**Hand-over note: ultralight 3.5-inch FPV quadcopter**

I visited a hobby supplier that sells ready-built craft to model shops and flying clubs from a catalogue. They want an ultralight quadcopter with 3.5-inch propellers, flown through goggles from its own live camera. Club members fly it outdoors in dry weather, drop it on grass and carry it in a rucksack. They expect to sell 3,000 a year, delivered assembled.

What they need:

- Take-off mass under 250 g, the legal limit they work to, with a 100 g battery pack and a 30 g stripped action camera aboard.
- With propellers on and pack off, it goes into a case 220 x 220 mm and 85 mm deep.
- 4 N of thrust from each rotor on a four-cell, 14.8 V pack, with full throttle in bursts of up to ten seconds.
- At least 10 minutes of gentle flying from 750 mAh.
- It flies nose-down, so the pilot must be able to set the live camera anywhere from level to 35 degrees up.
- A 2 m fall onto grass must not bend the frame.
- The pack comes off without tools, and propellers are changed at the field with one hand key.

It must take what they already stock:

- Three-blade 3.5 x 2 propellers: hub 10 mm across and 4.7 mm high, 1.5 mm bore, two M2 screws 5 mm apart.
- Packs with an XT30 plug.
- Their video set: a camera 14 mm wide with one M2 thread in each side, a transmitter board 32 mm square with holes on a 25.5 mm square, and a 5.8 GHz aerial 54 mm long on a 3.6 mm stem.
- Action cameras that hinge on two lugs, 3 mm thick and 6 mm apart.

The control link is 2.4 GHz. Choice of processes and suppliers is open.

# The design

## What 250 g and a 220 mm case leave

Pack and action camera take 130 g, so the craft may weigh 120 g. I budget 93 g. Four rotors at the 4 N asked for give 16 N; on 223 g that is 72 m/s², so the pack pulls on its strap with 7.2 N and the action camera presses on its mount with 2.2 N. Each arm carries 4 N upward at its motor. The case, less one 89 mm propeller, allows at most 131 mm between neighbouring rotor axes.

## Layout: rotors close in, pack below, cameras in front

| Choice | Taken | Alternative, and why it loses |
|---|---|---|
| Rotor spacing | 106 mm (150 mm diagonal) | At 100 mm the nose plates are 42.1 mm from the front rotor axes and the 44.5 mm blades hit them. At 120 mm the lever from each motor to where its arm widens grows from 24 to 34 mm, and that narrow part bends 2.8 times as much. |
| Arms | One plate with the deck | Bolted arms can be changed singly, but a 30 x 30 x 1.5 mm clamp plate and eight screws add about 5 g. |
| Electronics | One flight board with all four speed controllers | A separate controller board adds 9.7 mm of stack and lifts the aerial's tip from 73 to 83 mm, almost the whole case. |
| Camera support | Two 2 mm plates | A moulded cradle with 3 mm walls leaves the blades 0.4 mm instead of 1.3 mm. |
| Video aerial | Leaning back 45 degrees | Upright it ends at 85.5 mm, too tall for the case. Leaning, it also stands nearly upright in fast forward flight. |
| Pack | Strapped underneath | On the roof it would take the place of the action camera and aerial. |

## The arm is sized for falls, not for thrust

Each arm is 5 mm wide and 3 mm thick, with a groove 2.5 mm wide and 1.8 mm deep underneath. Its second moment is 7.5 mm⁴. Where the arm starts to widen, 24 mm from the motor axis, 4 N gives 96 N mm and 96 x 1.74 / 7.5 = 22 MPa. Local peaks in the plate are estimated at 60 MPa, still to be tested. 7075-T6 yields near 500 MPa. The rest is reserve for falls, and a bumper reaches 4 mm past each motor's bell.

Carbon laminate has little more than half the density. I take aluminium because a hard knock bends it rather than splitting it. The price is mass, of which the grooves and pockets win back a part.

Further in, the two arms on each side fork round a shared window. The motor leads go up through these windows to the flight board.

## Motor torque has yet to be proved

Ideal power for 4 N through an 88.9 mm disc is T^1.5/√(2ρA) = 65 W. At an assumed figure of merit of 0.7 the shaft needs 93 W. At two thirds of the no-load 51,800 rpm that is 26 mN m. A motor wound for 3,500 rpm a volt gives 2.73 mN m an ampere: 27 mN m at its rated 10 A and 33 mN m at a 12 A peak. So small a margin hangs on the assumed figure of merit; if thrust falls short on the stand, the stator must be taller.

The stator is 14 x 4 mm with nine teeth; twelve magnets run round it at a 0.2 mm gap. Thrust passes from the cap through its press fit to the shaft, then through an E-clip and shim to the lower bearing, which bears up against a step in the base. No bearing's press fit carries it. Bearing life at this speed is to be tested.

## Boards, wires and the tilting camera

Standoff, grommet, spacer, grommet and nut stack to 19 mm. Posts of 23 mm leave 4 mm above for leads. Grommets keep vibration from the gyro. The flight board is drawn bare but for its aerial socket: receiver, speed controllers and its other components aren't in the model yet, and their layout must show that they fit.

The live camera pivots on two M2 screws and is held by friction. Its furthest body corner swings at 8.6 mm, which clears deck and roof by about 3 mm. It turns from 0 to 40 degrees; there is no stop, and a loop in its cable pays out.

Three twisted leads run along each arm under tape and are soldered through plated holes in the flight board: a plug small enough to fit there is rated 1 A, and each lead carries 10 A. The battery leads go to the rear edge of the flight board, with a 220 µF capacitor at the plug. The board measures the pack's draw and turns all four motors down at 30 A, the rating of that plug. The 2.4 GHz dipole clips on behind the roof, about 12 mm above the rear blades.

## Pieces, materials and what each process asks

| Piece | Material | Process | Demand on shape |
|---|---|---|---|
| Bottom plate | 7075-T6 | Milled | Rounded inside corners; grooves from below |
| Top plate | 7075-T6 | Milled | All cuts from one side |
| Side plates | 7075-T6 | Laser-cut | Flat, with relieved tab roots |
| Posts | 6061-T6 | Turned, tapped | Drawn bar diameter kept |
| Action camera mount, aerial holder | TPU | Injection moulded | 0.7 degree draft; pins for cross holes |
| Battery pads | Rubber | Die-cut | Flat, rounded corners |
| Motor base, bell cap | 7075-T6 | Turned, milled | Seats bored true to the axis |
| Rotor ring | Mild steel S235 | Turned | Plain bore |
| Motor shaft | Stainless 420 | Headed, turned, hardened, ground | Collar and flange upset on wire |
| Flight board | FR4 | Etched, assembled | Plated holes for wires |

Bought: propellers, stator cores, magnets, bearings, video set, connectors, strap and screws. At 3,000 craft, and so 12,000 motors, a year, moulds and bar-fed turning have steady work.

## Building it and mending it at the field

1. Build the motors and screw them to the bottom plate.
2. Lock the stack screws with their standoffs, thread the strap, fit the flight board and solder its battery lead.
3. Solder the motor leads to the flight board, tape them, snap on the dipole's plug and add the video board. Pass the video aerial's lead through its holder and snap on its plug.
4. Screw on the posts, lower in the camera between its side plates, whose tabs enter the deck, and plug it in.
5. Close the roof, which traps the upper tabs, with the aerial holder under its rear screws. Clip in the dipole, then fit pads and propellers.

A propeller comes off with two screws and a 1.5 mm key. Four roof screws free the nose and open the stack.

## Check against the brief

| Target | Verdict |
|---|---|
| Under 250 g at take-off | Not shown. The 93 g budget gives 223 g, but the pieces as drawn, with an allowance for wires and board components, come to about 110 g, so 240 g, without the plug holder and fuse still to come. To be weighed; any excess must come out of the bottom plate. |
| Case 220 x 220 x 85 mm | Met: 195 x 195 x 73 mm |
| 4 N a rotor at 14.8 V | Missed with the stocked plug: 4 x 26 / 2.73 = 38 A against its 30 A. Thrust goes with torque, and torque with current, so the flight board's limit leaves about 4 x 30 / 38 = 3.2 N. The motor itself is to be tested; about 5% torque in hand at rated current |
| Ten-second full-throttle bursts | Missed at 4 N: at rated current the motors would draw 40 A through a 30 A battery plug, so the flight board holds the pack's draw to 30 A and a burst gives about 3.2 N a rotor. The flight board must shed an estimated 17 W and relies on the airflow of flight; its temperature and the windings' are to be measured. The motor leads are soldered to the board, so changing a motor takes an iron. For full thrust the buyer would have to stock packs with a larger plug, which is his to decide. |
| 10 minutes on 750 mAh | To be tested: 80% of the charge at an estimated 2.5 A gives 14 minutes |
| Camera 0 to 35 degrees | Met: 0 to 40 |
| 2 m fall onto grass | To be tested, landing on one motor: there an arm's plain section yields at about 500 x 7.5 / (1.74 x 24) = 90 N, and the estimated local peaks at about 500 x 4 / 60 = 33 N. If an arm stays bent, it needs a deeper section |
| Pack without tools, propellers with one key | Met: strap and plug by hand, both propeller screws by the 1.5 mm key |
| Stocked propellers, packs, video set and action cameras | Met: 1.5 mm shaft, M2 threads 5 mm apart, XT30, 14 mm between nose plates, board holes on 25.5 mm, bore for a 3.6 mm stem; just above their web the mount's lugs are 5.95 mm apart, and being soft they give |
| 2.4 GHz control | Aerial drawn, receiver not yet; range to be tested |
| Dry outdoor use | Met; motors and boards are open, so not for rain |
| 3,000 a year | Processes suit it; not costed |

Weak spots still open: 1.3 mm between front blades and side plates, of which arm flex may take about 0.2 mm (tolerances and blade stretch have to be added, and the rotors moved out if they use up the rest); a bent arm means a new bottom plate; and there is no fuse or switch, so a fuse for the battery lead has to be chosen and placed.

The gravest, and a need still missed: the loose battery plug must be tucked clear of the rear blades, and a cut lead would short the pack. A holder on the frame's tail must keep plug and leads out of their reach; its place has to be worked out with a pack plugged in.

The model that follows doesn't have this holder, and no craft should be sold without it.

design.py (build123d, millimetres) builds the pieces and their assembly, and ends with product, the parts list, where each made piece names the folder of its shop programs. Its other words: bodies: what moves as one, the first standing still; joins: how the copies of a body hold; joints: a tree, each at 0 in the pose drawn; holds_by: the pair that keeps a setting, or hand, or load; cables: drawn only; order: each copy with the way it comes from, and how far; show: about six seconds of the product at work; in_place: wound, tied or threaded where it sits; yearly: how many are made in a year; spec: the ratings, loads, sizes and flows of such a product; drives: what moves each axis; tools: tool points with their payload; balances: it walks, flies, swims or balances. Part 1 of 2:

FILE: design.py
"""Ultralight 3.5-inch FPV quadcopter. The nose points to -y; without a pack it stands on its battery pads."""
from cmath import rect
from math import cos, pi, radians, sin, sqrt, tan

from build123d import *


# Screws: M2 button heads in the form of ISO 7380, and ISO 4762 cap heads on the propellers. Those of the frame and the motors have thread lock.
# Those of the propellers and the camera go in dry, with a nylon patch, which cracks neither PC nor ABS and grips again after it was undone
M2, M2_PITCH, M2_CLEAR = 2, 0.4, 2.2
HEAD_D, HEAD_H, HEAD_KEY = 3.5, 1.3, 1.3
CAP_HEAD_D, CAP_HEAD_H, CAP_HEAD_KEY = 3.8, 2, 1.5
NUT_AF, NUT_H = 4, 1.6
CAMERA_SCREW, MOTOR_SCREW, MOUNT_SCREW, FRAME_SCREW, PROP_SCREW, STACK_SCREW = 5, 5, 6, 7, 7, 22
LEAD_IN = 0.3

# Battery seat. The pads stand 1.2 proud of the screw heads; the strap passes between them, through two slots and over the deck
PAD_W, PAD_L, PAD_T, PAD_R, PAD_Y = 20, 10, 2.5, 3, 13.5
STRAP_W, STRAP_T, STRAP_WEB, STRAP_SLOT_W, STRAP_SLOT_L = 15, 1, 11, 2.5, 17

# Frame
DIAGONAL = 150
REACH = DIAGONAL / 2
BOTTOM_T, TOP_T, SIDE_T, EDGE_BREAK = 3, 1.5, 2, 0.4
POST_D, POST_L, POST_THREAD, POST_DRILLED, POST_CHAMFER = 3.5, 23, 5.5, 6.8, 0.2
BOTTOM_Z = PAD_T
DECK_Z = BOTTOM_Z + BOTTOM_T
TOP_Z = DECK_Z + POST_L
ROOF_Z = TOP_Z + TOP_T
SIDES = (1, -1)
FRONT_POSTS = [(s * 9, -21) for s in SIDES]
REAR_POSTS = [(s * 10, 24.5) for s in SIDES]
POSTS = FRONT_POSTS + REAR_POSTS
STACK_PITCH, SMALL_PITCH = 25.5, 20  # the 25.5 x 25.5 and 20 x 20 M2 board patterns
STACK, SMALL_STACK = ([(sx * pitch / 2, sy * pitch / 2) for sy in (-1, 1) for sx in SIDES] for pitch in (STACK_PITCH, SMALL_PITCH))
MOUNT_BOLTS = SMALL_STACK[:2]

# Bottom plate: half outlines as (x, y, corner radius); the arm's end as (along, across, radius) from the motor
ARM_W, FORK_AT, WAIST_X = 5, 48, 19.8
NOSE = [(4.5, -24, 2), (4.5, -35, 1), (11.4, -35, 1.5), (12.4, -16, 1.5)]
TAIL = [(10.5, 14, 1.5), (10.5, 19, 3), (13.2, 25, 2), (7.5, 31.5, 2)]
TAIL_NOTCH = (0, 16.5, 2)
ARM_END = [(-9, ARM_W / 2, 4), (-4.6, 8.2, 3), (0.6, 5, 5), (5.6, 7.4, 0.6)]
BUMPER = (14.6, 0, 3)
BUMPER_SLOT_AT, BUMPER_SLOT_L, BUMPER_SLOT_W = 8, 4, 3
FORK_WINDOW = [(10, -5.6, 2), (28.6, -25.8, 1), (16, 0, 3), (28.6, 25.8, 1), (10, 5.6, 2)]
MOTOR_PCD, CLIP_HOLE = 9, 4.2
# Openings as (x, y, width, length, corner radius): the strap's slots, and a window that reaches the boot button
DECK_WINDOWS = [*[(s * (STRAP_WEB + STRAP_SLOT_W) / 2, 0, STRAP_SLOT_W, STRAP_SLOT_L, 0.8) for s in SIDES], (0, 0, 7, 14, 2)]
# Pockets under the boards and a groove under each arm take off part of what aluminium weighs more than carbon
DECK_POCKETS, POCKET_DEPTH = [(0, -16.25, 13, 11.5, 2), (0, 13.75, 14, 6.5, 2)], 2
GROOVE_FROM, GROOVE_TO, GROOVE_W, GROOVE_DEPTH = 26, 67, 2.5, 1.8

# Top plate
TOP_HALF = [(4.4, -22.5, 1.5), (4.6, -30, 1), (11.2, -30, 1.5), (13.2, -8.5, 3), (7.3, -2.5, 3), (7.3, 1.5, 3), (13.3, 8.5, 3),
            (11.6, 20, 5), (13.8, 27.4, 2.8), (7, 27.4, 2.5), (7, 21, 3), (4.2, 10, 0.8)]
TOP_TONGUE = (0, 13, 4)
TOP_HOLE_D, TOP_HOLE_Y = 7, 3
VENT_L, VENT_W, VENT_Y, VENT_PITCH = 9, 2.6, -9.3, 5

# Side plates, as (y, height over the deck, corner radius)
CAMERA_W, CAMERA_Y, CAMERA_H = 14, -29, 11.4  # 14 mm nano camera
CAMERA_Z, SIDE_H = DECK_Z + CAMERA_H, POST_L + TOP_T
FOOT_TAB, HEAD_TAB, TAB_PLAY, RELIEF_D = (-32, -26), (-28.2, -25.2), 0.2, 1.2  # tabs and their corner reliefs
SIDE_FRONT = [(-33.8, 0, 0), (-33.8, 6.3, 1), (-40.4, 8.1, 1.5), (-41, 17.7, 12), (-33.4, 23.1, 1), (-32.4, SIDE_H, 0.6), (-30.3, SIDE_H, 0.4), (-30.3, POST_L, 0)]
SIDE_REAR = [(-24, POST_L, 0), (-24, 21.7, 0.5), (-27.4, 19.2, 1.5), (-23.6, 14.7, 4), (-24.3, 5.7, 8), (-24.3, 0, 0)]
CAMERA_TILT, TILT_RANGE = 22, (0, 40)  # degrees up: as set, and as used
SIDE_WINDOWS = [[(-37.2, 15.9, 0.6), (-29.3, 15.9, 0.8), (-29.3, 20.7, 0.8), (-32.4, 20.7, 2)],
                [(CAMERA_Y + s * 2.4, z, 0.8) for s, z in ((-1, 2.1), (1, 2.1), (1, 7.5), (-1, 7.5))]]
CAMERA_SLOT, CAMERA_SLOT_W = 4.2, 1.6  # leads to a second pivot hole, for shorter cameras

DRAFT = 0.7
MOUNT_T, SEAT_T, SEAT_D = 3, 1.7, 4.2
MOUNT_HALF = [(4.6, -22, 1), (4.8, -29.6, 1), (10.9, -29.6, 1.5), (13.1, -7, 2.8), (7.6, -7, 2), (6.6, -9.6, 1)]
LUG_T, LUG_GAP, LUG_W, LUG_Y, LUG_H, LUG_R = 3.2, 5.8, 7.8, -18.2, 13.8, 2.8
LUG_HOLE, LUG_HOLE_Z, LUG_CHAMFER, BRIDGE_H = 2.6, 10.2, 0.5, 6

# Aerial holder and aerials
HOLDER_T, HOLDER_EAR, HOLDER_BLEND = 2.5, 3.2, 2
AERIAL_Y, AERIAL_LEAN = 19, 45  # where the aerial's axis leaves the top plate's face
TUBE_D, TUBE_L, RIDGE_W, RIDGE_H = 6.1, 14.8, 2.4, 3.6
GUSSET_W = 5.7
CLIP_SPAN, CLIP_D, CLIP_GRIP = 14.6, 6.2, 0.2
CLIP_GAP, CLIP_GAP_Y, SHUT_OFF = 7.6, 27.2, 3  # the gap at its foot; its walls lean as the mould's halves do where they shut on each other
CLIP_MOUTH, CLIP_THROAT, CLIP_FLARE = 1.4, 1.9, 30  # the mouth flares from this far behind the dipole's axis, by so many degrees a side
DIPOLE_Y, DIPOLE_Z = 33, 3
DIPOLE_SPAN, DIPOLE_D, DIPOLE_BODY_D, DIPOLE_BODY_L = 53, 1, 3, 13
STEM_D, STEM_START, STEM_GRIP = 3.6, 2, 0.2
LEAD_BORE = 2.6  # passes the aerial's lead and plug; the stem stops on the step
NECK_D, NECK_AT, RADOME_D, RADOME_AT, RADOME_END, RADOME_CONE = 6.4, 38.5, 12.8, 41.5, 55.5, (2.2, 1.4)

# Motor: 1404 outrunner, 9 teeth, 12 poles; heights from its mounting face
BELL_D, MOTOR_L, PROP_SEAT_Z, PROP_SEAT_D = 17.8, 17.6, 11.5, 8.4
BASE_D, BASE_T, BASE_SCALLOP_D, BASE_SCALLOP_AT = 13, 2.2, 5, 7
BEARING_BORE, BEARING_D, BEARING_W, INNER_RING_D, BEARING_PRESS = 1.5, 4, 2, 2.2, 0.01  # 681XZZ
BALLS, BALL_D, BALL_CIRCLE = 7, 0.8, 2.7
SPIGOT_D, SPIGOT_Z, SHOULDER_D, STEP_BORE = 5.6, 8, 6.6, 3.3
STATOR_D, STATOR_H, STATOR_Z, TEETH = 14, 4, 3.6, 9
YOKE_D, TOOTH_W, SHOE_T, SLOT_MOUTH, BOND = 7.4, 1.3, 0.5, 1.1, 0.04
COIL_FROM, COIL_TO, COIL_ROOT, COIL_TIP = 3.9, 6.3, 0.6, 0.9
POLES, AIR_GAP, MAGNET_ARC, MAGNET_H = 12, 0.2, 24, 4.6
RING_BORE, RING_Z, CAP_Z = 16.5, 3.2, 8.9
CAP_RIM, CAP_CONE, CAP_SPIGOT, CAP_SPIGOT_BORE, RIM_BREAK, PRESS = 0.7, 1.9, 0.8, 15.2, 0.15, 0.02
COMB_H, COMB_PLAY = 0.8, 0.4  # teeth on the spigot that space the magnets, and the play of each magnet in degrees
WINDOWS, SPOKE_W, WINDOW_IN, WINDOW_OUT, WINDOW_R = 10, 0.9, 4.3, 7.6, 0.55
SHAFT_D, SHAFT_PLAY, COLLAR_D, SHAFT_TAIL = 1.5, 0.01, 2, 1.4  # collar in the cap
FLANGE_D, FLANGE_T, LAND_D = 3, 0.6, 2.1  # the cap is pressed down to the flange; the land under it bears on the inner ring
SHIM_D, SHIM_T = 2.2, 0.2
ECLIP_GROOVE, ECLIP_D, ECLIP_T, ECLIP_MOUTH, ECLIP_PLAY = 1.2, 3, 0.3, 1, 0.1  # DIN 6799 1.2

BLADES = 3
HUB_D, HUB_H, HUB_DRAFT, HUB_GRIP = 10, 4.7, 0.6, 0.01
HUB_BORE = SHAFT_D - SHAFT_PLAY - HUB_GRIP  # 1.5 mm T-mount: a push fit, which centres the propeller
PROP_HOLE = M2_CLEAR
PROP_BOLTS = [(0, s * 2.5) for s in SIDES]
BLADE_EDGE, CAMBER = 0.25, 0.04  # the land on both edges, and the camber as a share of the chord
AEROFOIL = [(0, 0), (0.03, 0.36), (0.1, 0.72), (0.3, 1), (0.55, 0.84), (0.8, 0.44), (1, 0)]  # share of the chord, share of the thickness
# radius, leading edge (y, z), trailing edge (y, z), thickness
BLADE = [(3.4, 2.8, 3.5, -2.8, 1.1, 1.9), (6.5, 3.5, 3.7, -3.9, 0.5, 1.6), (10.5, 4.3, 4, -4.9, -0.1, 1.3), (15.5, 4.8, 4.1, -5.2, -0.3, 1.1),
         (22, 4.7, 3.8, -4.7, 0.2, 0.9), (29, 4.2, 3.3, -3.9, 0.8, 0.75), (35, 3.5, 2.9, -3.3, 1.2, 0.65), (39.5, 2.8, 2.6, -2.8, 1.4, 0.55),
         (42.5, 2.1, 2.4, -2.5, 1.5, 0.5), (44.4, 0.5, 2, -2.2, 1.6, 0.45)]

# Rotors by their numbers: the arm's bearing, spin seen from above, and where a blade points
ROTORS = {1: (135, 1, -34), 2: (225, -1, 109), 3: (45, -1, 240), 4: (315, 1, 104)}

# Board stack
BOARD_W, BOARD_T, BOARD_EAR, BOARD_HOLE = 28, 1.2, 3.2, 3.2
BOARD_L = STACK_PITCH + 2 * BOARD_EAR
# Each long screw is locked to the plate by its standoff. Its top nut is run down flush with the tip, which squeezes both grommets from 5 to 4.7
GROMMET_D, GROMMET_FOOT, GROMMET_HEAD, STANDOFF_H, SPACER_D, SPACER_H = 4.5, 2.3, 1.2, 3, 4, 5
GROMMET_H = GROMMET_FOOT + BOARD_T + GROMMET_HEAD
GROMMET_Z = [DECK_Z + STANDOFF_H, DECK_Z + STANDOFF_H + GROMMET_H + SPACER_H]
FLIGHT_Z, VIDEO_Z = (z + GROMMET_FOOT for z in GROMMET_Z)
# Motor leads carry 10 A, too much for a small plug. They come from below, through the arms' forks, and are soldered in these holes
MOTOR_HOLE_X, MOTOR_HOLE_Y, MOTOR_HOLE_PITCH, MOTOR_HOLE, VIDEO_HOLE = 12.8, 4.8, 1.9, 0.8, 0.5
VIDEO_CHIPS = [(0, -2, 9, 9, 1.2), (-10.5, 2, 7, 7, 1), (1, 7.5, 6, 5, 1), (0, -13.8, 11, 2.6, 1.4), (8.5, -5.5, 3, 3, 1.8), (13.2, -7, 2, 3.2, 1),
               (13.2, -2.4, 3, 3, 0.9), (-11, -6.5, 4, 4, 1.6), (-14, 8, 1.6, 3.2, 1.2)]  # x, y, width, length, height
CAMERA_SOCKET = VIDEO_CHIPS[3]
SH_L, SH_H, SH_PITCH, SH_FLOOR, SH_PROUD, PLUG_GRIP = 4.2, 2.9, 1, 1, 1.5, 0.8  # JST SH side-entry sockets and their plugs
SERVICE_AT, SERVICE_W = (13, 5.6), 9
VIDEO_SOCKET_AT, VIDEO_SOCKET_W = (12.8, 7.5), 6  # four poles, under the video board's edge
VIDEO_COAX, RADIO_COAX, COAX_D, COAX_H, COAX_CAP, COAX_TAIL = (0, 14.2), (2.4, 13.4), 2, 1.25, 0.3, 2.6  # U.FL sockets and plugs
BATTERY_PADS, BATTERY_HOLE = [(-8.2, 13.7), (8.2, 13.7)], 2.5  # plus, minus; every wire is soldered through a plated hole
VIDEO_PADS = [(5 + 1.4 * k, -14.6) for k in range(4)]

# Camera, along its line of sight from the pivot
CAMERA_BACK, CAMERA_FRONT, CAMERA_THREAD = 5, 2, 3.5  # depth of the threads
LENS = [(4.4, CAMERA_FRONT), (4.4, 4), (3.6, 4), (3.6, 5), (4, 5), (4, 5.8), (3.6, 5.8), (3.6, 7), (4.6, 8), (4.6, 11), (4.2, 11.4)]  # radius, distance
GLASS_D, GLASS_AT, GLASS_CROWN = 6.4, 10.8, 1

# Leads
WIRE_D, POLE_PITCH, TWIST_R, TWISTS, LEAD_STATIONS = 1.1, 1.25, 0.68, 2, 26
# A motor lead leaves the tape, arches over the fork's edge, dips through the fork and rises to its hole in the flight board: (x, y, height over the deck)
LEAD_ARCH, LEAD_BEND, LEAD_BEARING = (21.6, 17.7, 2.9), 3.4, 40
COAX_LEAD_D, CAMERA_LEAD_D, VIDEO_WIRE_D = 1.1, 1, 0.7
TAPE_FROM, TAPE_TO, TAPE_T = 37, 50, 0.2
XT30_W, XT30_H, XT30_L, XT30_SHROUD, XT30_PITCH, XT30_PIN, XT30_CUP = 10.2, 5.2, 13, 7.5, 5, 2, 2.5  # XT30U-M
CAN_D, CAN_L, CAN_Y, CAN_Z, SLEEVE_T, LEAD_D = 6.3, 11, -4.5, 3.6, 0.25, 2.2
XT30_AT, XT30_YAW = (-12.5, 70, DECK_Z + 1.7), 14

UP = (Align.CENTER, Align.CENTER, Align.MIN)
DOWN = (Align.CENTER, Align.CENTER, Align.MAX)
MAGNET_Z = CAP_Z - CAP_SPIGOT - MAGNET_H
COLLAR_TOP = PROP_SEAT_Z - 0.1


def turned(point, angle):
    x, y, *rest = point
    a = radians(angle)
    return (x * cos(a) - y * sin(a), x * sin(a) + y * cos(a), *rest)


def mirrored(half):
    return [(-x, *rest) for x, *rest in reversed(half)]


def rounded(corners):
    """A face from corners (x, y, radius)."""
    with BuildSketch(mode=Mode.PRIVATE) as sketch:
        with BuildLine():
            FilletPolyline(*[c[:2] for c in corners], radius=[c[2] for c in corners], close=True)
        make_face()
    face = sketch.face()
    return face if face.normal_at().Z > 0 else -face


def tab_slot(tab):
    """The mortise for a side plate's tab, with round reliefs in its corners."""
    width, length = SIDE_T + TAB_PLAY, tab[1] - tab[0] + TAB_PLAY
    with BuildSketch(mode=Mode.PRIVATE) as slot:
        with Locations(*[(s * (CAMERA_W + SIDE_T) / 2, sum(tab) / 2) for s in SIDES]):
            Rectangle(width, length)
            with GridLocations(width - RELIEF_D * 0.7, length - RELIEF_D * 0.7, 2, 2):
                Circle(RELIEF_D / 2)
    return slot.sketch


def opening(x, y, width, length, radius):
    return rounded([(x + sx * width / 2, y + sy * length / 2, radius) for sx, sy in ((-1, -1), (1, -1), (1, 1), (-1, 1))])


def arm_corners(bearing, fork_first):
    side = [(REACH + u, v, r) for u, v, r in ARM_END]
    end = [(u, -v, r) for u, v, r in side] + [(REACH + BUMPER[0], *BUMPER[1:])] + side[::-1]
    end = [(FORK_AT, -ARM_W / 2, 20), *end] if fork_first else [*end, (FORK_AT, ARM_W / 2, 20)]
    return [turned(c, bearing) for c in end]


MOTOR_AT = {n: turned((REACH, 0), bearing) for n, (bearing, _, _) in ROTORS.items()}
MOTOR_BOLTS = [turned((MOTOR_PCD / 2, 0), 45 + 90 * k) for k in range(4)]


def make_bottom_plate():
    half = [*NOSE, *arm_corners(-45, False), (WAIST_X, 0, 3), *arm_corners(45, True), *TAIL]
    with BuildPart() as plate:
        with BuildSketch():
            add(rounded([*half, TAIL_NOTCH, *mirrored(half)]))
            add([rounded(FORK_WINDOW), rounded(mirrored(FORK_WINDOW))], mode=Mode.SUBTRACT)
        extrude(amount=BOTTOM_T)
        chamfer(plate.edges().group_by(Axis.Z)[-1], EDGE_BREAK)
        with BuildSketch():
            add(tab_slot(FOOT_TAB))
            add([opening(*window) for window in DECK_WINDOWS])
            with Locations(*POSTS, *STACK, *SMALL_STACK):
                Circle(M2_CLEAR / 2)
            with PolarLocations(REACH, 4, 45):
                Circle(CLIP_HOLE / 2)
                with Locations(*MOTOR_BOLTS):
                    Circle(M2_CLEAR / 2)
                with Locations((BUMPER_SLOT_AT, 0)):
                    SlotOverall(BUMPER_SLOT_L, BUMPER_SLOT_W)
        extrude(amount=BOTTOM_T, mode=Mode.SUBTRACT)
        with BuildSketch(Plane.XY.offset(BOTTOM_T)):
            add([opening(*pocket) for pocket in DECK_POCKETS])
        extrude(amount=-POCKET_DEPTH, mode=Mode.SUBTRACT)
        with BuildSketch():
            with PolarLocations((GROOVE_FROM + GROOVE_TO) / 2, 4, 45):
                SlotCenterToCenter(GROOVE_TO - GROOVE_FROM, GROOVE_W)
        extrude(amount=GROOVE_DEPTH, mode=Mode.SUBTRACT)
    return plate.part


def make_top_plate():
    with BuildPart() as plate:
        with BuildSketch():
            add(rounded([*TOP_HALF, TOP_TONGUE, *mirrored(TOP_HALF)]))
            with Locations((0, TOP_HOLE_Y)):
                Circle(TOP_HOLE_D / 2, mode=Mode.SUBTRACT)
        extrude(amount=TOP_T)
        chamfer(plate.edges().group_by(Axis.Z)[-1], EDGE_BREAK)
        with BuildSketch():
            add(tab_slot(HEAD_TAB))
            with Locations(*POSTS, *SMALL_STACK):
                Circle(M2_CLEAR / 2)
            with Locations(*[(k * VENT_PITCH, VENT_Y) for k in (-1, 0, 1)]):
                SlotOverall(VENT_L, VENT_W, rotation=90)
        extrude(amount=TOP_T, mode=Mode.SUBTRACT)
    return plate.part


def make_side_plate():
    """Drawn flat: its x is the craft's y, its y the height over the deck."""
    with BuildPart() as plate:
        with BuildSketch():
            add(rounded([*SIDE_FRONT, *SIDE_REAR]))
            with Locations((FOOT_TAB[0], 0)):
                Rectangle(FOOT_TAB[1] - FOOT_TAB[0], BOTTOM_T - TAB_PLAY, align=(Align.MIN, Align.MAX))
            with Locations((HEAD_TAB[0], POST_L)):
                Rectangle(HEAD_TAB[1] - HEAD_TAB[0], TOP_T - TAB_PLAY, align=Align.MIN)
            inset = RELIEF_D * 0.35
            roots = [(FOOT_TAB[0] - inset, -inset), (FOOT_TAB[1] + inset, -inset), (HEAD_TAB[0] - inset, POST_L + inset),
                     (HEAD_TAB[1] + inset, POST_L + inset), (SIDE_FRONT[-1][0] + inset, POST_L + inset)]
            with Locations(*roots):
                Circle(RELIEF_D / 2, mode=Mode.SUBTRACT)
            add([rounded(window) for window in SIDE_WINDOWS], mode=Mode.SUBTRACT)
            with Locations((CAMERA_Y - CAMERA_SLOT / 2, CAMERA_H)):
                Rectangle(CAMERA_SLOT, CAMERA_SLOT_W, mode=Mode.SUBTRACT)
                with GridLocations(CAMERA_SLOT, 1, 2, 1):
                    Circle(M2_CLEAR / 2, mode=Mode.SUBTRACT)
        extrude(amount=SIDE_T)
    return plate.part


def make_post():
    with BuildPart() as post:
        Cylinder(POST_D / 2, POST_L, align=UP)
        chamfer(post.edges().filter_by(GeomType.CIRCLE), POST_CHAMFER)
        for end in (Plane.XY.offset(POST_L), -Plane.XY):
            with Locations(end):
                Hole(M2 / 2, POST_THREAD)
                Hole((M2 - M2_PITCH) / 2, POST_DRILLED)
    return post.part


def make_battery_pad():
    with BuildPart() as pad:
        with BuildSketch():
            RectangleRounded(PAD_W, PAD_L, PAD_R)
        extrude(amount=PAD_T)
    return pad.part


def make_battery_strap():
    """Threaded round the web between its slots and lapped underneath. It is drawn closed short, without the length that goes round the pack"""
    with BuildPart() as strap:
        with BuildSketch(Plane.XZ):
            with Locations((0, BOTTOM_T / 2)):
                RectangleRounded(STRAP_WEB + 2 * STRAP_T, BOTTOM_T + 2 * STRAP_T, STRAP_T)
                Rectangle(STRAP_WEB, BOTTOM_T, mode=Mode.SUBTRACT)
            with Locations((0, -1.5 * STRAP_T)):
                Rectangle(STRAP_WEB, STRAP_T)
        extrude(amount=STRAP_W / 2, both=True)
    return strap.part


def make_camera_mount():
    with BuildPart(mode=Mode.PRIVATE) as lug:
        with BuildSketch():
            Rectangle(LUG_T, LUG_W)
        extrude(amount=LUG_H, taper=DRAFT)
        fillet(lug.edges().group_by(Axis.Z)[-1].filter_by(Axis.X), LUG_R)
        chamfer([e for e in lug.faces().sort_by(Axis.X)[-1].edges() if e.center().Z > 1], LUG_CHAMFER)
    with BuildPart() as mount:
        with BuildSketch():
            add(rounded([*MOUNT_HALF, *mirrored(MOUNT_HALF)]))
        extrude(amount=MOUNT_T, taper=DRAFT)
        chamfer(mount.edges().group_by(Axis.Z)[-1], EDGE_BREAK)
        with Locations((0, LUG_Y)), PolarLocations((LUG_GAP + LUG_T) / 2, 2):
            add(lug.part)
        with BuildSketch():
            with Locations((0, LUG_Y)):
                Rectangle(LUG_GAP + LUG_T, LUG_W)
        extrude(amount=BRIDGE_H, taper=DRAFT)
        with Locations((0, LUG_Y, LUG_HOLE_Z)):
            Cylinder(LUG_HOLE / 2, LUG_GAP + 2 * LUG_T, rotation=(0, 90, 0), mode=Mode.SUBTRACT)
        with Locations(*[(x, y, MOUNT_T) for x, y in FRONT_POSTS + MOUNT_BOLTS]):
            CounterBoreHole(M2_CLEAR / 2, SEAT_D / 2, MOUNT_T - SEAT_T)
    return mount.part


def aerial_plane():
    """z along the video aerial, y toward the ground behind it, in the holder's frame."""
    return Plane((0, AERIAL_Y, 0), x_dir=(1, 0, 0), z_dir=(0, sin(radians(AERIAL_LEAN)), cos(radians(AERIAL_LEAN))))


def aerial_bore():
    """It grips the stem, without draft, between a lead-in and the step that the stem stops on."""
    r = (STEM_D - STEM_GRIP) / 2
    return aerial_plane() * revolved([(0, -TUBE_D), (LEAD_BORE / 2, -TUBE_D), (LEAD_BORE / 2, STEM_START), (r, STEM_START), (r, TUBE_L - LEAD_IN), (r + LEAD_IN, TUBE_L), (0, TUBE_L)])


def clip_jaws():
    """What is cut out of each clip, as (y, z): the dipole's seat, a narrow throat and its lead-in."""
    reach = CLIP_D * 0.6
    half = [(0, CLIP_MOUTH / 2), (CLIP_THROAT, CLIP_MOUTH / 2), (reach, CLIP_MOUTH / 2 + (reach - CLIP_THROAT) * tan(radians(CLIP_FLARE)))]
    with BuildSketch(mode=Mode.PRIVATE) as jaws:
        with Locations((DIPOLE_Y, DIPOLE_Z)):
            Circle((DIPOLE_BODY_D - CLIP_GRIP) / 2)
            Polygon(*[(y, -z) for y, z in half], *half[::-1], align=None)
    return jaws.sketch


def clip_gap(length):
    """The room between the clips and under the tube."""
    with BuildPart(mode=Mode.PRIVATE) as gap:
        with BuildSketch():
            with Locations((0, CLIP_GAP_Y)):
                Rectangle(CLIP_GAP, length, align=(Align.CENTER, Align.MIN))
        extrude(amount=2 * TUBE_L, taper=SHUT_OFF)
    return gap.part


def make_aerial_holder():
    post_x, post_y = REAR_POSTS[0]
    rear = post_y + HOLDER_EAR
    with BuildPart(mode=Mode.PRIVATE) as gusset:  # from the base up to the tube's axis
        with BuildSketch():
            with Locations((0, AERIAL_Y)):
                Rectangle(GUSSET_W, rear - AERIAL_Y, align=(Align.CENTER, Align.MIN))
        extrude(amount=TUBE_L, taper=DRAFT)
        split(bisect_by=Plane(aerial_plane().origin, z_dir=aerial_plane().y_dir))
    with BuildPart() as holder:
        with BuildSketch() as plan:
            with Locations((0, post_y)):
                SlotCenterToCenter(2 * post_x, 2 * HOLDER_EAR)
                Rectangle(CLIP_SPAN, DIPOLE_Y + CLIP_D - post_y, align=(Align.CENTER, Align.MIN))
            fillet([v for v in plan.vertices() if abs(abs(v.X) - CLIP_SPAN / 2) < 0.01 and v.Y < DIPOLE_Y], HOLDER_BLEND)
        extrude(amount=DIPOLE_Z + CLIP_D)
        draft(holder.faces().filter_by(lambda face: abs(face.normal_at().Z) < 0.1), Plane.XY, DRAFT)
        with BuildSketch(Plane.YZ) as side:
            with Locations((0, -CLIP_D)):
                Rectangle(DIPOLE_Y, CLIP_D + HOLDER_T, align=Align.MIN)
            with Locations((DIPOLE_Y, DIPOLE_Z)):
                Circle(CLIP_D / 2)
            fillet([v for v in side.vertices() if abs(v.Y - HOLDER_T) < 0.01 and v.X > rear], HOLDER_BLEND)
        extrude(amount=2 * post_x, both=True, mode=Mode.INTERSECT)
        add(gusset.part)
        add(clip_gap(2 * CLIP_D), mode=Mode.SUBTRACT)
        with BuildSketch(aerial_plane().offset(-TUBE_D)):
            Circle(TUBE_D / 2)
            with Locations((0, -RIDGE_H + RIDGE_W / 2)):
                Circle(RIDGE_W / 2)
        extrude(amount=TUBE_L + TUBE_D)
        split(bisect_by=Plane.XY)
        add(aerial_bore(), mode=Mode.SUBTRACT)
        with BuildSketch(Plane.YZ):
            add(clip_jaws())
        extrude(amount=post_x, both=True, mode=Mode.SUBTRACT)
        with Locations(*[(x, y, HOLDER_T) for x, y in REAR_POSTS]):
            CounterBoreHole(M2_CLEAR / 2, SEAT_D / 2, HOLDER_T - SEAT_T)
    return holder.part


def revolved(profile):
    """A solid of revolution about z from (radius, z) corners."""
    with BuildPart(mode=Mode.PRIVATE) as solid:
        with BuildSketch(Plane.XZ):
            Polygon(*profile, align=None)
        revolve(axis=Axis.Z)
    return solid.part


def make_motor_base():
    seat, tube = (BEARING_D - BEARING_PRESS) / 2, SPIGOT_D / 2
    with BuildPart() as base:
        add(revolved([(seat + LEAD_IN, 0), (BASE_D / 2, 0), (BASE_D / 2, BASE_T), (SHOULDER_D / 2, BASE_T), (SHOULDER_D / 2, STATOR_Z), (tube, STATOR_Z),
                      (tube, SPIGOT_Z - LEAD_IN), (tube - LEAD_IN, SPIGOT_Z), (seat + LEAD_IN, SPIGOT_Z), (seat, SPIGOT_Z - LEAD_IN), (seat, SPIGOT_Z - BEARING_W),
                      (STEP_BORE / 2, SPIGOT_Z - BEARING_W), (STEP_BORE / 2, BEARING_W), (seat, BEARING_W), (seat, LEAD_IN)]))
        with PolarLocations(BASE_SCALLOP_AT, 4):
            Cylinder(BASE_SCALLOP_D / 2, BASE_T, align=UP, mode=Mode.SUBTRACT)
        with Locations(*MOTOR_BOLTS):
            Cylinder(M2 / 2, BASE_T, align=UP, mode=Mode.SUBTRACT)
    return base.part


def bell_windows():
    with BuildSketch(mode=Mode.PRIVATE) as windows:
        Circle(WINDOW_OUT)
        Circle(WINDOW_IN, mode=Mode.SUBTRACT)
        with PolarLocations(BELL_D / 4, WINDOWS):
            Rectangle(BELL_D / 2, SPOKE_W, mode=Mode.SUBTRACT)
        fillet(windows.vertices(), WINDOW_R)
    return windows.sketch


def make_bell_cap():
    rim, spigot, bore, foot = BELL_D / 2, (RING_BORE + PRESS) / 2, COLLAR_D / 2, CAP_Z - CAP_SPIGOT - COMB_H
    with BuildPart(mode=Mode.PRIVATE) as notch:
        with BuildSketch(Plane.XZ):
            with Locations((WINDOW_IN, foot)):
                Rectangle(rim, COMB_H, align=Align.MIN)
        revolve(axis=Axis.Z, revolution_arc=MAGNET_ARC + COMB_PLAY)
    with BuildPart() as cap:
        add(revolved([(bore + LEAD_IN, CAP_Z), (CAP_SPIGOT_BORE / 2, CAP_Z), (CAP_SPIGOT_BORE / 2, foot), (spigot - LEAD_IN, foot), (spigot, foot + LEAD_IN), (spigot, CAP_Z),
                      (rim, CAP_Z), (rim, CAP_Z + CAP_RIM - RIM_BREAK), (rim - RIM_BREAK, CAP_Z + CAP_RIM), (PROP_SEAT_D / 2, CAP_Z + CAP_CONE),
                      (PROP_SEAT_D / 2, PROP_SEAT_Z), (bore, PROP_SEAT_Z), (bore, CAP_Z + LEAD_IN)]))
        with PolarLocations(0, POLES, -COMB_PLAY / 2):
            add(notch.part, mode=Mode.SUBTRACT)
        with BuildSketch(Plane.XY.offset(CAP_Z)):
            add(bell_windows())
            with Locations(*PROP_BOLTS):
                Circle(M2 / 2)
        extrude(amount=PROP_SEAT_Z - CAP_Z, mode=Mode.SUBTRACT)
    return cap.part


def make_rotor_ring():
    with BuildPart() as ring:
        add(revolved([(RING_BORE / 2, RING_Z), (BELL_D / 2, RING_Z), (BELL_D / 2, CAP_Z), (RING_BORE / 2 + LEAD_IN, CAP_Z), (RING_BORE / 2, CAP_Z - LEAD_IN)]))
    return ring.part


def make_motor_shaft():
    r, collar, top = (SHAFT_D - SHAFT_PLAY) / 2, (COLLAR_D + PRESS) / 2, MOTOR_L - SHAFT_TAIL
    with BuildPart() as shaft:
        add(revolved([(0, -SHAFT_TAIL), (r - LEAD_IN, -SHAFT_TAIL), (r, LEAD_IN - SHAFT_TAIL), (r, SPIGOT_Z), (LAND_D / 2, SPIGOT_Z), (LAND_D / 2, CAP_Z - FLANGE_T),
                      (FLANGE_D / 2, CAP_Z - FLANGE_T), (FLANGE_D / 2, CAP_Z), (collar, CAP_Z), (collar, COLLAR_TOP - LEAD_IN), (r, COLLAR_TOP),
                      (r, top - LEAD_IN), (r - LEAD_IN, top), (0, top)]))
        with BuildSketch(Plane.XY.offset(-SHIM_T)):
            Circle(SHAFT_D)
            Circle(ECLIP_GROOVE / 2, mode=Mode.SUBTRACT)
        extrude(amount=-(ECLIP_T + ECLIP_PLAY), mode=Mode.SUBTRACT)
    return shaft.part


def make_sleeve_of(outside, bore, height):
    with BuildPart() as sleeve:
        Cylinder(outside / 2, height, align=UP)
        Cylinder(bore / 2, height, align=UP, mode=Mode.SUBTRACT)
    return sleeve.part


def make_bearing_outer():
    with BuildPart() as ring:
        add(make_sleeve_of(BEARING_D, INNER_RING_D + 0.2, BEARING_W))
        with Locations((0, 0, BEARING_W / 2)):
            Cylinder(BALL_CIRCLE / 2 + BALL_D / 4, BEARING_W - 0.4, mode=Mode.SUBTRACT)  # between the shields
            Torus(BALL_CIRCLE / 2, BALL_D / 2 + 0.02, mode=Mode.SUBTRACT)
    return ring.part


def make_bearing_inner():
    with BuildPart() as ring:
        add(make_sleeve_of(INNER_RING_D, BEARING_BORE, BEARING_W))
        with Locations((0, 0, BEARING_W / 2)), PolarLocations(BALL_CIRCLE / 2, BALLS, 20):
            Sphere(BALL_D / 2)
    return ring.part


def make_shim():
    return make_sleeve_of(SHIM_D, SHAFT_D + 0.05, SHIM_T)


def make_e_clip():
    with BuildPart() as clip:
        with BuildSketch():
            Circle(ECLIP_D / 2)
            Circle(ECLIP_GROOVE / 2, mode=Mode.SUBTRACT)
            Rectangle(ECLIP_D, ECLIP_MOUTH, align=(Align.MIN, Align.CENTER), mode=Mode.SUBTRACT)
        extrude(amount=ECLIP_T)
    return clip.part


def make_stator_stack():
    with BuildPart() as stack:
        with BuildSketch(Plane.XY.offset(STATOR_Z)):
            Circle(STATOR_D / 2)
            Circle(STATOR_D / 2 - SHOE_T, mode=Mode.SUBTRACT)
            with PolarLocations(STATOR_D / 2, TEETH, 180 / TEETH):
                Rectangle(4 * SHOE_T, SLOT_MOUTH, mode=Mode.SUBTRACT)
            with PolarLocations(0, TEETH):
                Rectangle((STATOR_D - SHOE_T) / 2, TOOTH_W, align=(Align.MIN, Align.CENTER))
            Circle(YOKE_D / 2)
            Circle((SPIGOT_D + BOND) / 2, mode=Mode.SUBTRACT)
        extrude(amount=STATOR_H)
    return stack.part


def make_winding():
    """Nine coils, thicker toward the tooth's shoe, and the jumpers that join them under the stack. The turns are one solid"""
    middle = STATOR_Z + STATOR_H / 2
    with BuildPart(mode=Mode.PRIVATE) as coil:
        for radius, build in ((COIL_FROM, COIL_ROOT), (COIL_TO - 0.2, COIL_TIP)):
            with BuildSketch(Plane.YZ.offset(radius)):
                with Locations((0, middle)):
                    RectangleRounded(TOOTH_W + 2 * build, STATOR_H + 2 * build, build + 0.3)
        loft(ruled=True)
        with Locations((0, 0, middle)):
            Box(STATOR_D, TOOTH_W, STATOR_H, mode=Mode.SUBTRACT)
    with BuildPart() as winding:
        with PolarLocations(0, TEETH):
            add(coil.part)
        with BuildSketch(Plane.XY.offset(STATOR_Z - COIL_TIP)):
            Circle(COIL_FROM + 1)
            Circle(COIL_FROM + 0.4, mode=Mode.SUBTRACT)
        extrude(amount=COIL_ROOT)
    return winding.part


def make_magnet():
    with BuildPart() as magnet:
        with BuildSketch(Plane.XZ):
            with Locations((STATOR_D / 2 + AIR_GAP, MAGNET_Z)):
                Rectangle((RING_BORE - BOND - STATOR_D) / 2 - AIR_GAP, MAGNET_H, align=Align.MIN)
        revolve(axis=Axis.Z, revolution_arc=MAGNET_ARC)
    return magnet.part


def blade_line(row, side):
    """Points from the leading to the trailing edge: the upper face (1), the camber line (0) or the lower face (-1)."""
    radius, lead_y, lead_z, trail_y, trail_z, thick = row
    points = []
    for s, full in AEROFOIL:
        z = lead_z + (trail_z - lead_z) * s + 4 * CAMBER * (lead_y - trail_y) * s * (1 - s)
        points.append(Vector(radius, lead_y + (trail_y - lead_y) * s, z + side * (BLADE_EDGE + (thick - BLADE_EDGE) * full) / 2))
    return points


def blade_curve(points):
    return Edge.make_spline(points, parameters=[s for s, _ in AEROFOIL])


def blade_section(row):
    upper, lower = blade_line(row, 1), blade_line(row, -1)
    return Face(Wire([blade_curve(upper), Edge.make_line(upper[-1], lower[-1]), blade_curve(lower), Edge.make_line(lower[0], upper[0])]))


def hub_bore():
    return revolved([(0, 0), (HUB_BORE / 2 + LEAD_IN, 0), (HUB_BORE / 2, LEAD_IN), (HUB_BORE / 2, HUB_H), (0, HUB_H)])


def make_propeller_ccw():
    with BuildPart(mode=Mode.PRIVATE) as blade:
        loft([blade_section(row) for row in BLADE])
    with BuildPart() as propeller:
        with BuildSketch():
            Circle(HUB_D / 2)
        extrude(amount=HUB_H, taper=HUB_DRAFT)
        with PolarLocations(0, BLADES):
            add(blade.part)
        add(hub_bore(), mode=Mode.SUBTRACT)
        with Locations(*PROP_BOLTS):
            Cylinder(PROP_HOLE / 2, HUB_H, align=UP, mode=Mode.SUBTRACT)
    return propeller.part


def make_propeller_cw():
    with BuildPart() as propeller:
        add(make_propeller_ccw())
        mirror(about=Plane.XZ, mode=Mode.REPLACE)
    return propeller.part


def make_screw(length):
    with BuildPart() as screw:
        with BuildSketch(Plane.XZ):
            with BuildLine():
                Polyline((HEAD_KEY * 0.7, HEAD_H), (0, HEAD_H), (0, -length), (M2 / 2 - 0.2, -length), (M2 / 2, 0.2 - length), (M2 / 2, 0), (HEAD_D / 2, 0), (HEAD_D / 2, 0.3))
                RadiusArc((HEAD_D / 2, 0.3), (HEAD_KEY * 0.7, HEAD_H), -HEAD_D / 2)
            make_face()
        revolve(axis=Axis.Z)
        with BuildSketch(Plane.XY.offset(HEAD_H)):
            RegularPolygon(HEAD_KEY / 2, 6, major_radius=False)
        extrude(amount=-0.9, mode=Mode.SUBTRACT)
    return screw.part


def make_propeller_screw():
    with BuildPart() as screw:
        Cylinder(CAP_HEAD_D / 2, CAP_HEAD_H, align=UP)
        Cylinder(M2 / 2, PROP_SCREW, align=DOWN)
        ends = screw.edges().filter_by(GeomType.CIRCLE).sort_by(Axis.Z)
        chamfer([ends[0], ends[-1]], 0.2)
        with BuildSketch(Plane.XY.offset(CAP_HEAD_H)):
            RegularPolygon(CAP_HEAD_KEY / 2, 6, major_radius=False)
        extrude(amount=-1.1, mode=Mode.SUBTRACT)
    return screw.part


def make_nut(height=NUT_H):
    with BuildPart() as nut:
        with BuildSketch():
            RegularPolygon(NUT_AF / 2, 6, major_radius=False)
            Circle(M2 / 2, mode=Mode.SUBTRACT)
        extrude(amount=height)
    return nut.part


def make_grommet():
    with BuildPart() as grommet:
        Cylinder(GROMMET_D / 2, GROMMET_H, align=UP)
        fillet(grommet.edges().filter_by(GeomType.CIRCLE), 0.5)
        with BuildSketch(Plane.XY.offset(GROMMET_FOOT)):
            Circle(GROMMET_D)
            Circle(BOARD_HOLE / 2, mode=Mode.SUBTRACT)
        extrude(amount=BOARD_T, mode=Mode.SUBTRACT)
        Cylinder(M2_CLEAR / 2, GROMMET_H, align=UP, mode=Mode.SUBTRACT)
    return grommet.part


def make_standoff():
    return make_nut(STANDOFF_H)


def make_spacer():
    return make_sleeve_of(SPACER_D, M2_CLEAR, SPACER_H)


def make_flight_board():
    with BuildPart() as board:
        with BuildSketch() as outline:
            Rectangle(BOARD_W, STACK_PITCH)
            with GridLocations(1, STACK_PITCH, 1, 2):
                SlotCenterToCenter(STACK_PITCH, 2 * BOARD_EAR)
            fillet([v for v in outline.vertices() if abs(abs(v.X) - BOARD_W / 2) < 0.01], 1)
            with Locations(*STACK):
                Circle(BOARD_HOLE / 2, mode=Mode.SUBTRACT)
            with GridLocations(2 * MOTOR_HOLE_X, 2 * MOTOR_HOLE_Y, 2, 2), GridLocations(1, MOTOR_HOLE_PITCH, 1, 3):
                Circle(MOTOR_HOLE / 2, mode=Mode.SUBTRACT)
            with Locations(*VIDEO_PADS):
                Circle(VIDEO_HOLE / 2, mode=Mode.SUBTRACT)
            with Locations(*BATTERY_PADS):
                Circle(BATTERY_HOLE / 2, mode=Mode.SUBTRACT)
        extrude(amount=BOARD_T)
    return board.part


def make_video_board():
    with BuildPart() as board:
        with BuildSketch():
            RectangleRounded(BOARD_L, BOARD_L, BOARD_EAR)
            with Locations(*STACK):
                Circle(BOARD_HOLE / 2, mode=Mode.SUBTRACT)
        extrude(amount=BOARD_T)
        for x, y, width, length, height in VIDEO_CHIPS:
            with Locations((x, y, BOARD_T)):
                Box(width, length, height, align=UP)
        with Locations((*VIDEO_COAX, BOARD_T)):
            Cylinder(COAX_D / 2, COAX_H, align=UP)
        Box(13, 13, 1.6, align=DOWN)  # shield over the radio
    return board.part


def make_sh_socket(width):
    """It stands on z = 0 and its mouth faces +x. The opening lies off the middle, so that a plug goes in one way up."""
    with BuildPart() as socket:
        Box(SH_L, width, SH_H, align=UP)
        with Locations((SH_FLOOR, 0, 0.7)):
            Box(SH_L, width - 1.4, SH_H - 1.2, align=UP, mode=Mode.SUBTRACT)
        chamfer(socket.faces().sort_by(Axis.X)[-1].inner_wires()[0].edges(), LEAD_IN)
    return socket.part


def make_video_plug():
    """In its socket's frame."""
    with BuildPart() as plug:
        with Locations((SH_L / 2 + SH_PROUD, 0, 0.7)):
            Box(SH_L - SH_FLOOR + SH_PROUD, VIDEO_SOCKET_W - 1.4 + PRESS, SH_H - 1.2, align=(Align.MAX, Align.CENTER, Align.MIN))
        with Locations((SH_L / 2 + SH_PROUD, 0, 0.3)):
            Box(PLUG_GRIP, VIDEO_SOCKET_W, SH_H - 0.3, align=(Align.MAX, Align.CENTER, Align.MIN))
    return plug.part


def make_aerial_socket():
    with BuildPart() as socket:
        Box(2.6, 2.6, COAX_CAP, align=UP)
        Cylinder(COAX_D / 2, COAX_H, align=UP)
    return socket.part


def make_aerial_plug():
    """It caps a U.FL socket that stands on z = 0; its lead leaves toward +y."""
    with BuildPart() as plug:
        with Locations((0, 0, 2 * COAX_CAP)):
            Cylinder(COAX_D / 2 + COAX_CAP, COAX_H, align=UP)
            Box(COAX_LEAD_D + COAX_CAP, COAX_TAIL, COAX_H, align=(Align.CENTER, Align.MIN, Align.MIN))
        Cylinder((COAX_D - PRESS) / 2, COAX_H, align=UP, mode=Mode.SUBTRACT)
    return plug.part


def make_camera_plug():
    """It caps the camera's socket on the video board."""
    _, _, width, length, height = CAMERA_SOCKET
    with BuildPart() as plug:
        with Locations((0, 0, COAX_CAP)):
            Box(width + 2 * COAX_CAP, length + 2 * COAX_CAP, height, align=UP)
        Box(width - PRESS, length, height, align=UP, mode=Mode.SUBTRACT)
    return plug.part

def make_camera():
    """It looks along z; the pivot is the x axis."""
    with BuildPart() as camera:
        with BuildSketch(Plane.XY.offset(-CAMERA_BACK)):
            RectangleRounded(CAMERA_W, CAMERA_W, 1.5)
        extrude(amount=CAMERA_BACK + CAMERA_FRONT)
        with BuildSketch(Plane.XY.offset(1.5 - CAMERA_BACK)):  # gap between the sensor board and the housing
            Rectangle(2 * CAMERA_W, 2 * CAMERA_W)
            Rectangle(CAMERA_W - 2, CAMERA_W - 2, mode=Mode.SUBTRACT)
        extrude(amount=0.8, mode=Mode.SUBTRACT)
        add(revolved([(0, CAMERA_FRONT), *LENS, (GLASS_D / 2, LENS[-1][1]), (GLASS_D / 2, GLASS_AT), (0, GLASS_AT)]))
        with Locations(*[(s * CAMERA_W / 2, 0) for s in SIDES]):
            Cylinder(M2 / 2, 2 * CAMERA_THREAD, rotation=(0, 90, 0), mode=Mode.SUBTRACT)
    return camera.part


def make_camera_glass():
    with BuildPart() as glass:
        with BuildSketch(Plane.XZ):
            with BuildLine():
                Polyline((0, GLASS_AT + GLASS_CROWN), (0, GLASS_AT), (GLASS_D / 2, GLASS_AT), (GLASS_D / 2, GLASS_AT + 0.2))
                TangentArc((0, GLASS_AT + GLASS_CROWN), (GLASS_D / 2, GLASS_AT + 0.2), tangent=(1, 0))
            make_face()
        revolve(axis=Axis.Z)
    return glass.part


def make_video_aerial():
    with BuildPart() as aerial:
        rise, inset = RADOME_CONE
        add(revolved([(0, RADOME_AT), (RADOME_D / 2 - inset, RADOME_AT), (RADOME_D / 2, RADOME_AT + rise), (RADOME_D / 2, RADOME_END), (0, RADOME_END)]))
        fillet(aerial.edges().filter_by(GeomType.CIRCLE), 1.2)
        with Locations((0, 0, NECK_AT)):
            Cylinder(NECK_D / 2, RADOME_AT - NECK_AT, align=UP)
        with Locations((0, 0, STEM_START)):
            Cylinder(STEM_D / 2, NECK_AT - STEM_START, align=UP)
    return aerial.part


def make_dipole():
    with BuildPart() as dipole:
        Cylinder(DIPOLE_BODY_D / 2, DIPOLE_BODY_L, rotation=(0, 90, 0))
        Cylinder(DIPOLE_D / 2, DIPOLE_SPAN, rotation=(0, 90, 0))
    return dipole.part


def tape_section(at, grow):
    """Round the arm and the wires on it, at this distance from the craft's middle; the arm widens toward +y."""
    waist = WAIST_X / sqrt(2)
    wide = ARM_W / 2 + (waist - ARM_W / 2) * max(FORK_AT + 2 - at, 0) / (FORK_AT + 2 - waist) + grow
    narrow, bundle = -ARM_W / 2 - grow, TWIST_R + WIRE_D / 2 + 0.05
    crown = BOTTOM_T + 2 * bundle + grow
    return Plane.YZ.offset(at) * rounded([(narrow, -grow, 0), (wide, -grow, 0), (wide, BOTTOM_T + grow, 0), (bundle + grow, crown, 1.5 + grow),
                                           (-bundle - grow, crown, 1.2 + grow), (narrow, BOTTOM_T + grow, 0)])


def make_left_tape():
    with BuildPart() as tape:
        loft([tape_section(at, TAPE_T) for at in (TAPE_FROM, TAPE_TO)], ruled=True)
        loft([tape_section(at, 0) for at in (TAPE_FROM, TAPE_TO)], ruled=True, mode=Mode.SUBTRACT)
    return tape.part


def make_right_tape():
    with BuildPart() as tape:
        add(make_left_tape())
        mirror(about=Plane.XZ, mode=Mode.REPLACE)
    return tape.part


def xt30_section(grow):
    w, h = XT30_W / 2 + grow, XT30_H / 2 + grow
    return rounded([(-w, -h, 0.6 + grow / 2), (w, -h, 2 + grow), (w, h, 2 + grow), (-w, h, 0.6 + grow / 2)])


def make_battery_plug():
    """Its solder cups point to -y, its mouth to +y."""
    with BuildPart() as plug:
        extrude(Plane.XZ * xt30_section(0), amount=XT30_L, dir=(0, 1, 0))
        extrude(Plane.XZ.offset(-XT30_L) * xt30_section(-0.6), amount=XT30_SHROUD, dir=(0, -1, 0), mode=Mode.SUBTRACT)
        with BuildSketch(Plane.XZ.offset(XT30_CUP)):
            with GridLocations(XT30_PITCH, 1, 2, 1):
                Circle(XT30_PIN / 2)
        extrude(amount=-(XT30_CUP + XT30_L - 1))
    return plug.part


def make_capacitor():
    """In the plug's frame: it lies on the leads, and its legs reach down to the solder cups."""
    with BuildPart() as capacitor:
        with BuildSketch(Plane.XZ.offset(-CAN_Y)):
            with Locations((0, CAN_Z)):
                Circle(CAN_D / 2)
        extrude(amount=CAN_L)
        fillet(capacitor.edges().filter_by(GeomType.CIRCLE), 0.5)
        with Locations((0, CAN_Y - 1.8, CAN_Z)):  # the can's rolled groove
            Torus(CAN_D / 2 + 0.3, 0.55, rotation=(90, 0, 0), mode=Mode.SUBTRACT)
        for s in SIDES:
            with BuildLine() as leg:
                FilletPolyline((s * XT30_PITCH / 2, CAN_Y - 1, CAN_Z), (s * XT30_PITCH / 2, -XT30_CUP / 2, CAN_Z), (s * XT30_PITCH / 2, -XT30_CUP / 2, XT30_PIN / 2 + 0.15), radius=1)
            with BuildSketch(Plane(leg.line @ 0, z_dir=leg.line % 0)):
                Circle(0.25)
            sweep(path=leg.line)
        with BuildSketch(Plane.XZ.offset(XT30_CUP / 2)):  # each leg is wound round its cup
            with GridLocations(XT30_PITCH, 1, 2, 1):
                Circle(XT30_PIN / 2 + 0.5)
                Circle((XT30_PIN + BOND) / 2, mode=Mode.SUBTRACT)
        extrude(amount=0.7, both=True)
    return capacitor.part


def sleeve_body(grow):
    with BuildPart(mode=Mode.PRIVATE) as body:
        extrude(Plane.XZ * xt30_section(grow), amount=XT30_L - XT30_SHROUD, dir=(0, 1, 0))
        w, h = XT30_W / 2 + grow, CAN_Z + CAN_D / 2 + grow
        bag = rounded([(-w, -XT30_H / 2 - grow, 2 + grow), (w, -XT30_H / 2 - grow, 2 + grow), (CAN_D / 2 + 0.3 + grow, h, 3 + grow), (-CAN_D / 2 - 0.3 - grow, h, 3 + grow)])
        extrude(Plane.XZ.offset(-SLEEVE_T * bool(grow)) * bag, amount=CAN_L - CAN_Y + SLEEVE_T * bool(grow), dir=(0, -1, 0))
    return body.part


def make_lead_sleeve():
    with BuildPart() as sleeve:
        add(sleeve_body(SLEEVE_T))
        add(sleeve_body(0), mode=Mode.SUBTRACT)
    return sleeve.part


# Places
STATOR_AT = {n: Pos(*MOTOR_AT[n], DECK_Z) * Rot(Z=ROTORS[n][0]) for n in ROTORS}
ROTOR_AT = {n: Pos(*MOTOR_AT[n], DECK_Z) * Rot(Z=ROTORS[n][2]) for n in ROTORS}
CAMERA_AT = Pos(0, CAMERA_Y, CAMERA_Z) * Rot(X=90 - CAMERA_TILT)
AERIAL_AT = Pos(0, 0, ROOF_Z) * aerial_plane().location
VIDEO_PLUG_AT = Pos(*VIDEO_SOCKET_AT, VIDEO_Z) * Rot(Z=-90) * Rot(X=180)
CAMERA_PLUG_AT = Pos(*CAMERA_SOCKET[:2], VIDEO_Z + BOARD_T)
RADIO_COAX_AT, VIDEO_COAX_AT = Pos(*RADIO_COAX, FLIGHT_Z + BOARD_T), Pos(*VIDEO_COAX, VIDEO_Z + BOARD_T) * Rot(Z=-60)
PLUG_AT = Pos(*XT30_AT) * Rot(Z=XT30_YAW)
BEARING_Z = (0, SPIGOT_Z - BEARING_W)
FROM_BELOW = Rot(X=180)

if __name__ == "__main__":
    side_plate, post, nut, grommet, standoff = make_side_plate(), make_post(), make_nut(), make_grommet(), make_standoff()
    base, cap, ring, shaft = make_motor_base(), make_bell_cap(), make_rotor_ring(), make_motor_shaft()
    stack, winding, magnet, shim, clip = make_stator_stack(), make_winding(), make_magnet(), make_shim(), make_e_clip()
    outer, inner = make_bearing_outer(), make_bearing_inner()
    ccw, cw, left_tape, right_tape = make_propeller_ccw(), make_propeller_cw(), make_left_tape(), make_right_tape()
    pad, spacer, propeller_screw, aerial_plug = make_battery_pad(), make_spacer(), make_propeller_screw(), make_aerial_plug()
    camera_screw, motor_screw, mount_screw, frame_screw, stack_screw = map(make_screw, (CAMERA_SCREW, MOTOR_SCREW, MOUNT_SCREW, FRAME_SCREW, STACK_SCREW))
    assembly = Compound(children=[
        Pos(0, 0, BOTTOM_Z) * make_bottom_plate(),  # Bottom plate-1
        Pos(0, 0, TOP_Z) * make_top_plate(),  # Top plate-1
        *[Pos(0, 0, DECK_Z) * Plane.YZ.offset(x).location * side_plate for x in (CAMERA_W / 2, -CAMERA_W / 2 - SIDE_T)],  # Side plate
        *[Pos(x, y, DECK_Z) * post for x, y in POSTS],  # Post
        *[Pos(x, y, BOTTOM_Z) * FROM_BELOW * frame_screw for x, y in POSTS],  # Frame screw
        *[Pos(x, y, ROOF_Z + SEAT_T) * frame_screw for x, y in POSTS],  # Frame screw
        *[Pos(x, y, ROOF_Z + SEAT_T) * mount_screw for x, y in MOUNT_BOLTS],  # Mount screw
        *[Pos(0, s * PAD_Y, BOTTOM_Z - PAD_T) * pad for s in SIDES],  # Battery pad
        Pos(0, 0, BOTTOM_Z) * make_battery_strap(),  # Battery strap-1
        Pos(0, 0, ROOF_Z) * make_camera_mount(),  # Action camera mount-1
        Pos(0, 0, ROOF_Z) * make_aerial_holder(),  # Aerial holder-1
        *[STATOR_AT[n] * base for n in ROTORS],  # Motor base
        *[STATOR_AT[n] * Pos(x, y, -BOTTOM_T) * FROM_BELOW * motor_screw for n in ROTORS for x, y in MOTOR_BOLTS],  # Motor screw
        *[STATOR_AT[n] * stack for n in ROTORS],  # Stator stack
        *[STATOR_AT[n] * winding for n in ROTORS],  # Winding
        *[STATOR_AT[n] * Pos(0, 0, z) * outer for n in ROTORS for z in BEARING_Z],  # Bearing outer ring
        *[ROTOR_AT[n] * Pos(0, 0, z) * inner for n in ROTORS for z in BEARING_Z],  # Bearing inner ring
        *[ROTOR_AT[n] * shaft for n in ROTORS],  # Motor shaft
        *[ROTOR_AT[n] * cap for n in ROTORS],  # Bell cap
        *[ROTOR_AT[n] * ring for n in ROTORS],  # Rotor ring
        *[ROTOR_AT[n] * Rot(Z=k * 360 / POLES) * magnet for n in ROTORS for k in range(POLES)],  # Magnet
        *[ROTOR_AT[n] * Pos(0, 0, -SHIM_T) * shim for n in ROTORS],  # Shim
        *[ROTOR_AT[n] * Pos(0, 0, -SHIM_T - ECLIP_T) * clip for n in ROTORS],  # E-clip
        *[ROTOR_AT[n] * Pos(0, 0, PROP_SEAT_Z) * ccw for n in (1, 4)],  # Propeller CCW
        *[ROTOR_AT[n] * Pos(0, 0, PROP_SEAT_Z) * cw for n in (2, 3)],  # Propeller CW
        *[ROTOR_AT[n] * Pos(x, y, PROP_SEAT_Z + HUB_H) * propeller_screw for n in ROTORS for x, y in PROP_BOLTS],  # Propeller screw
        *[Pos(x, y, BOTTOM_Z) * FROM_BELOW * stack_screw for x, y in STACK],  # Stack screw
        *[Pos(x, y, GROMMET_Z[1] + GROMMET_H) * nut for x, y in STACK],  # Nut
        *[Pos(x, y, TOP_Z - NUT_H) * nut for x, y in MOUNT_BOLTS],  # Nut
        *[Pos(x, y, z) * grommet for z in GROMMET_Z for x, y in STACK],  # Grommet
        *[Pos(x, y, DECK_Z) * standoff for x, y in STACK],  # Standoff
        *[Pos(x, y, GROMMET_Z[0] + GROMMET_H) * spacer for x, y in STACK],  # Spacer
        Pos(0, 0, FLIGHT_Z) * make_flight_board(),  # Flight board-1
        Pos(0, 0, VIDEO_Z) * make_video_board(),  # Video board-1
        Pos(*SERVICE_AT, VIDEO_Z + BOARD_T) * make_sh_socket(SERVICE_W),  # Service socket-1
        VIDEO_PLUG_AT * make_sh_socket(VIDEO_SOCKET_W),  # Video socket-1
        VIDEO_PLUG_AT * make_video_plug(),  # Video plug-1
        CAMERA_PLUG_AT * make_camera_plug(),  # Camera plug-1
        RADIO_COAX_AT * make_aerial_socket(),  # Aerial socket-1
        *[place * aerial_plug for place in (RADIO_COAX_AT, VIDEO_COAX_AT)],  # Aerial plug
        CAMERA_AT * make_camera(),  # Camera-1
        CAMERA_AT * make_camera_glass(),  # Camera glass-1
        *[Pos(s * (CAMERA_W / 2 + SIDE_T), CAMERA_Y, CAMERA_Z) * Rot(Y=s * 90) * camera_screw for s in SIDES],  # Camera screw
        AERIAL_AT * make_video_aerial(),  # Video aerial-1
        Pos(0, DIPOLE_Y, ROOF_Z + DIPOLE_Z) * make_dipole(),  # Receiver dipole-1
        *[Pos(0, 0, BOTTOM_Z) * Rot(Z=ROTORS[n][0]) * left_tape for n in (1, 4)],  # Left tape
        *[Pos(0, 0, BOTTOM_Z) * Rot(Z=ROTORS[n][0]) * right_tape for n in (2, 3)],  # Right tape
        PLUG_AT * make_battery_plug(),  # Battery plug-1
        PLUG_AT * make_capacitor(),  # Capacitor-1
        PLUG_AT * make_lead_sleeve(),  # Lead sleeve-1
    ])


def made(folder, material, finish):
    return {"folder": folder, "material": material, "finish": finish}


def bought(name, material, finish, grams, **more):
    return {"bought": name, "material": material, "finish": finish, "grams": grams, **more}


def screw(name, length, grams, finish, patch):
    return bought(f"{name} M2x{length} with {patch} patch", "steel", finish, grams,
                  threads=[{"male": True, "d": M2, "pitch": M2_PITCH, "from": [0, 0, 0], "to": [0, 0, -length]}])


def button_head(length, grams, patch="thread lock"):
    return screw("button head socket screw ISO 7380", length, grams, "nickel", patch)


def propeller(hand):
    return bought(f"three-blade propeller 3.5 x 2, T-mount with 1.5 bore, {hand}", "PC", "smoked grey clear plastic", 1.5)


def copies(piece, n, each=1):
    """The copies of a piece that belong to rotor n."""
    return [f"{piece}-{(n - 1) * each + k + 1}" for k in range(each)]


def several(piece, first, last):
    return [f"{piece}-{k}" for k in range(first, last + 1)]


def at(place, *point):
    return list((place * Pos(*point)).position)


def way(place, *direction):
    return list((place * Pos(*direction)).position - place.position)


def cable(d, finish, *stations):
    """Stations are (point, direction), on the frame unless a body's name comes first."""
    return {"d": d, "finish": finish, "through": [["frame", *s] if len(s) == 2 else list(s) for s in stations]}


def ease(share):
    share = min(max(share, 0), 1)
    return share * share * (3 - 2 * share)


def lead_spine():
    """The middle of a motor's three leads, on the arm that points to +x +y."""
    height, along = DECK_Z + TWIST_R + WIRE_D / 2 + 0.03, Vector(1, 1, 0).normalized()
    start, tape = (along * u + Vector(0, 0, height) for u in (REACH - BELL_D / 2 - 1, TAPE_FROM - 1))
    foot, out = Vector(MOTOR_HOLE_X, MOTOR_HOLE_Y, DECK_Z), Vector(turned((LEAD_BEND, 0), LEAD_BEARING))
    dip = Edge.make_three_point_arc(foot + out * 2, foot + out - Vector(0, 0, LEAD_BEND), foot)
    rise = Edge.make_line(foot, Vector(MOTOR_HOLE_X, MOTOR_HOLE_Y, FLIGHT_Z))
    arch = Edge.make_spline([tape, Vector(LEAD_ARCH) + Vector(0, 0, DECK_Z), dip @ 0], [-along, dip % 0])
    return Wire([Edge.make_line(start, tape), arch, dip, rise])
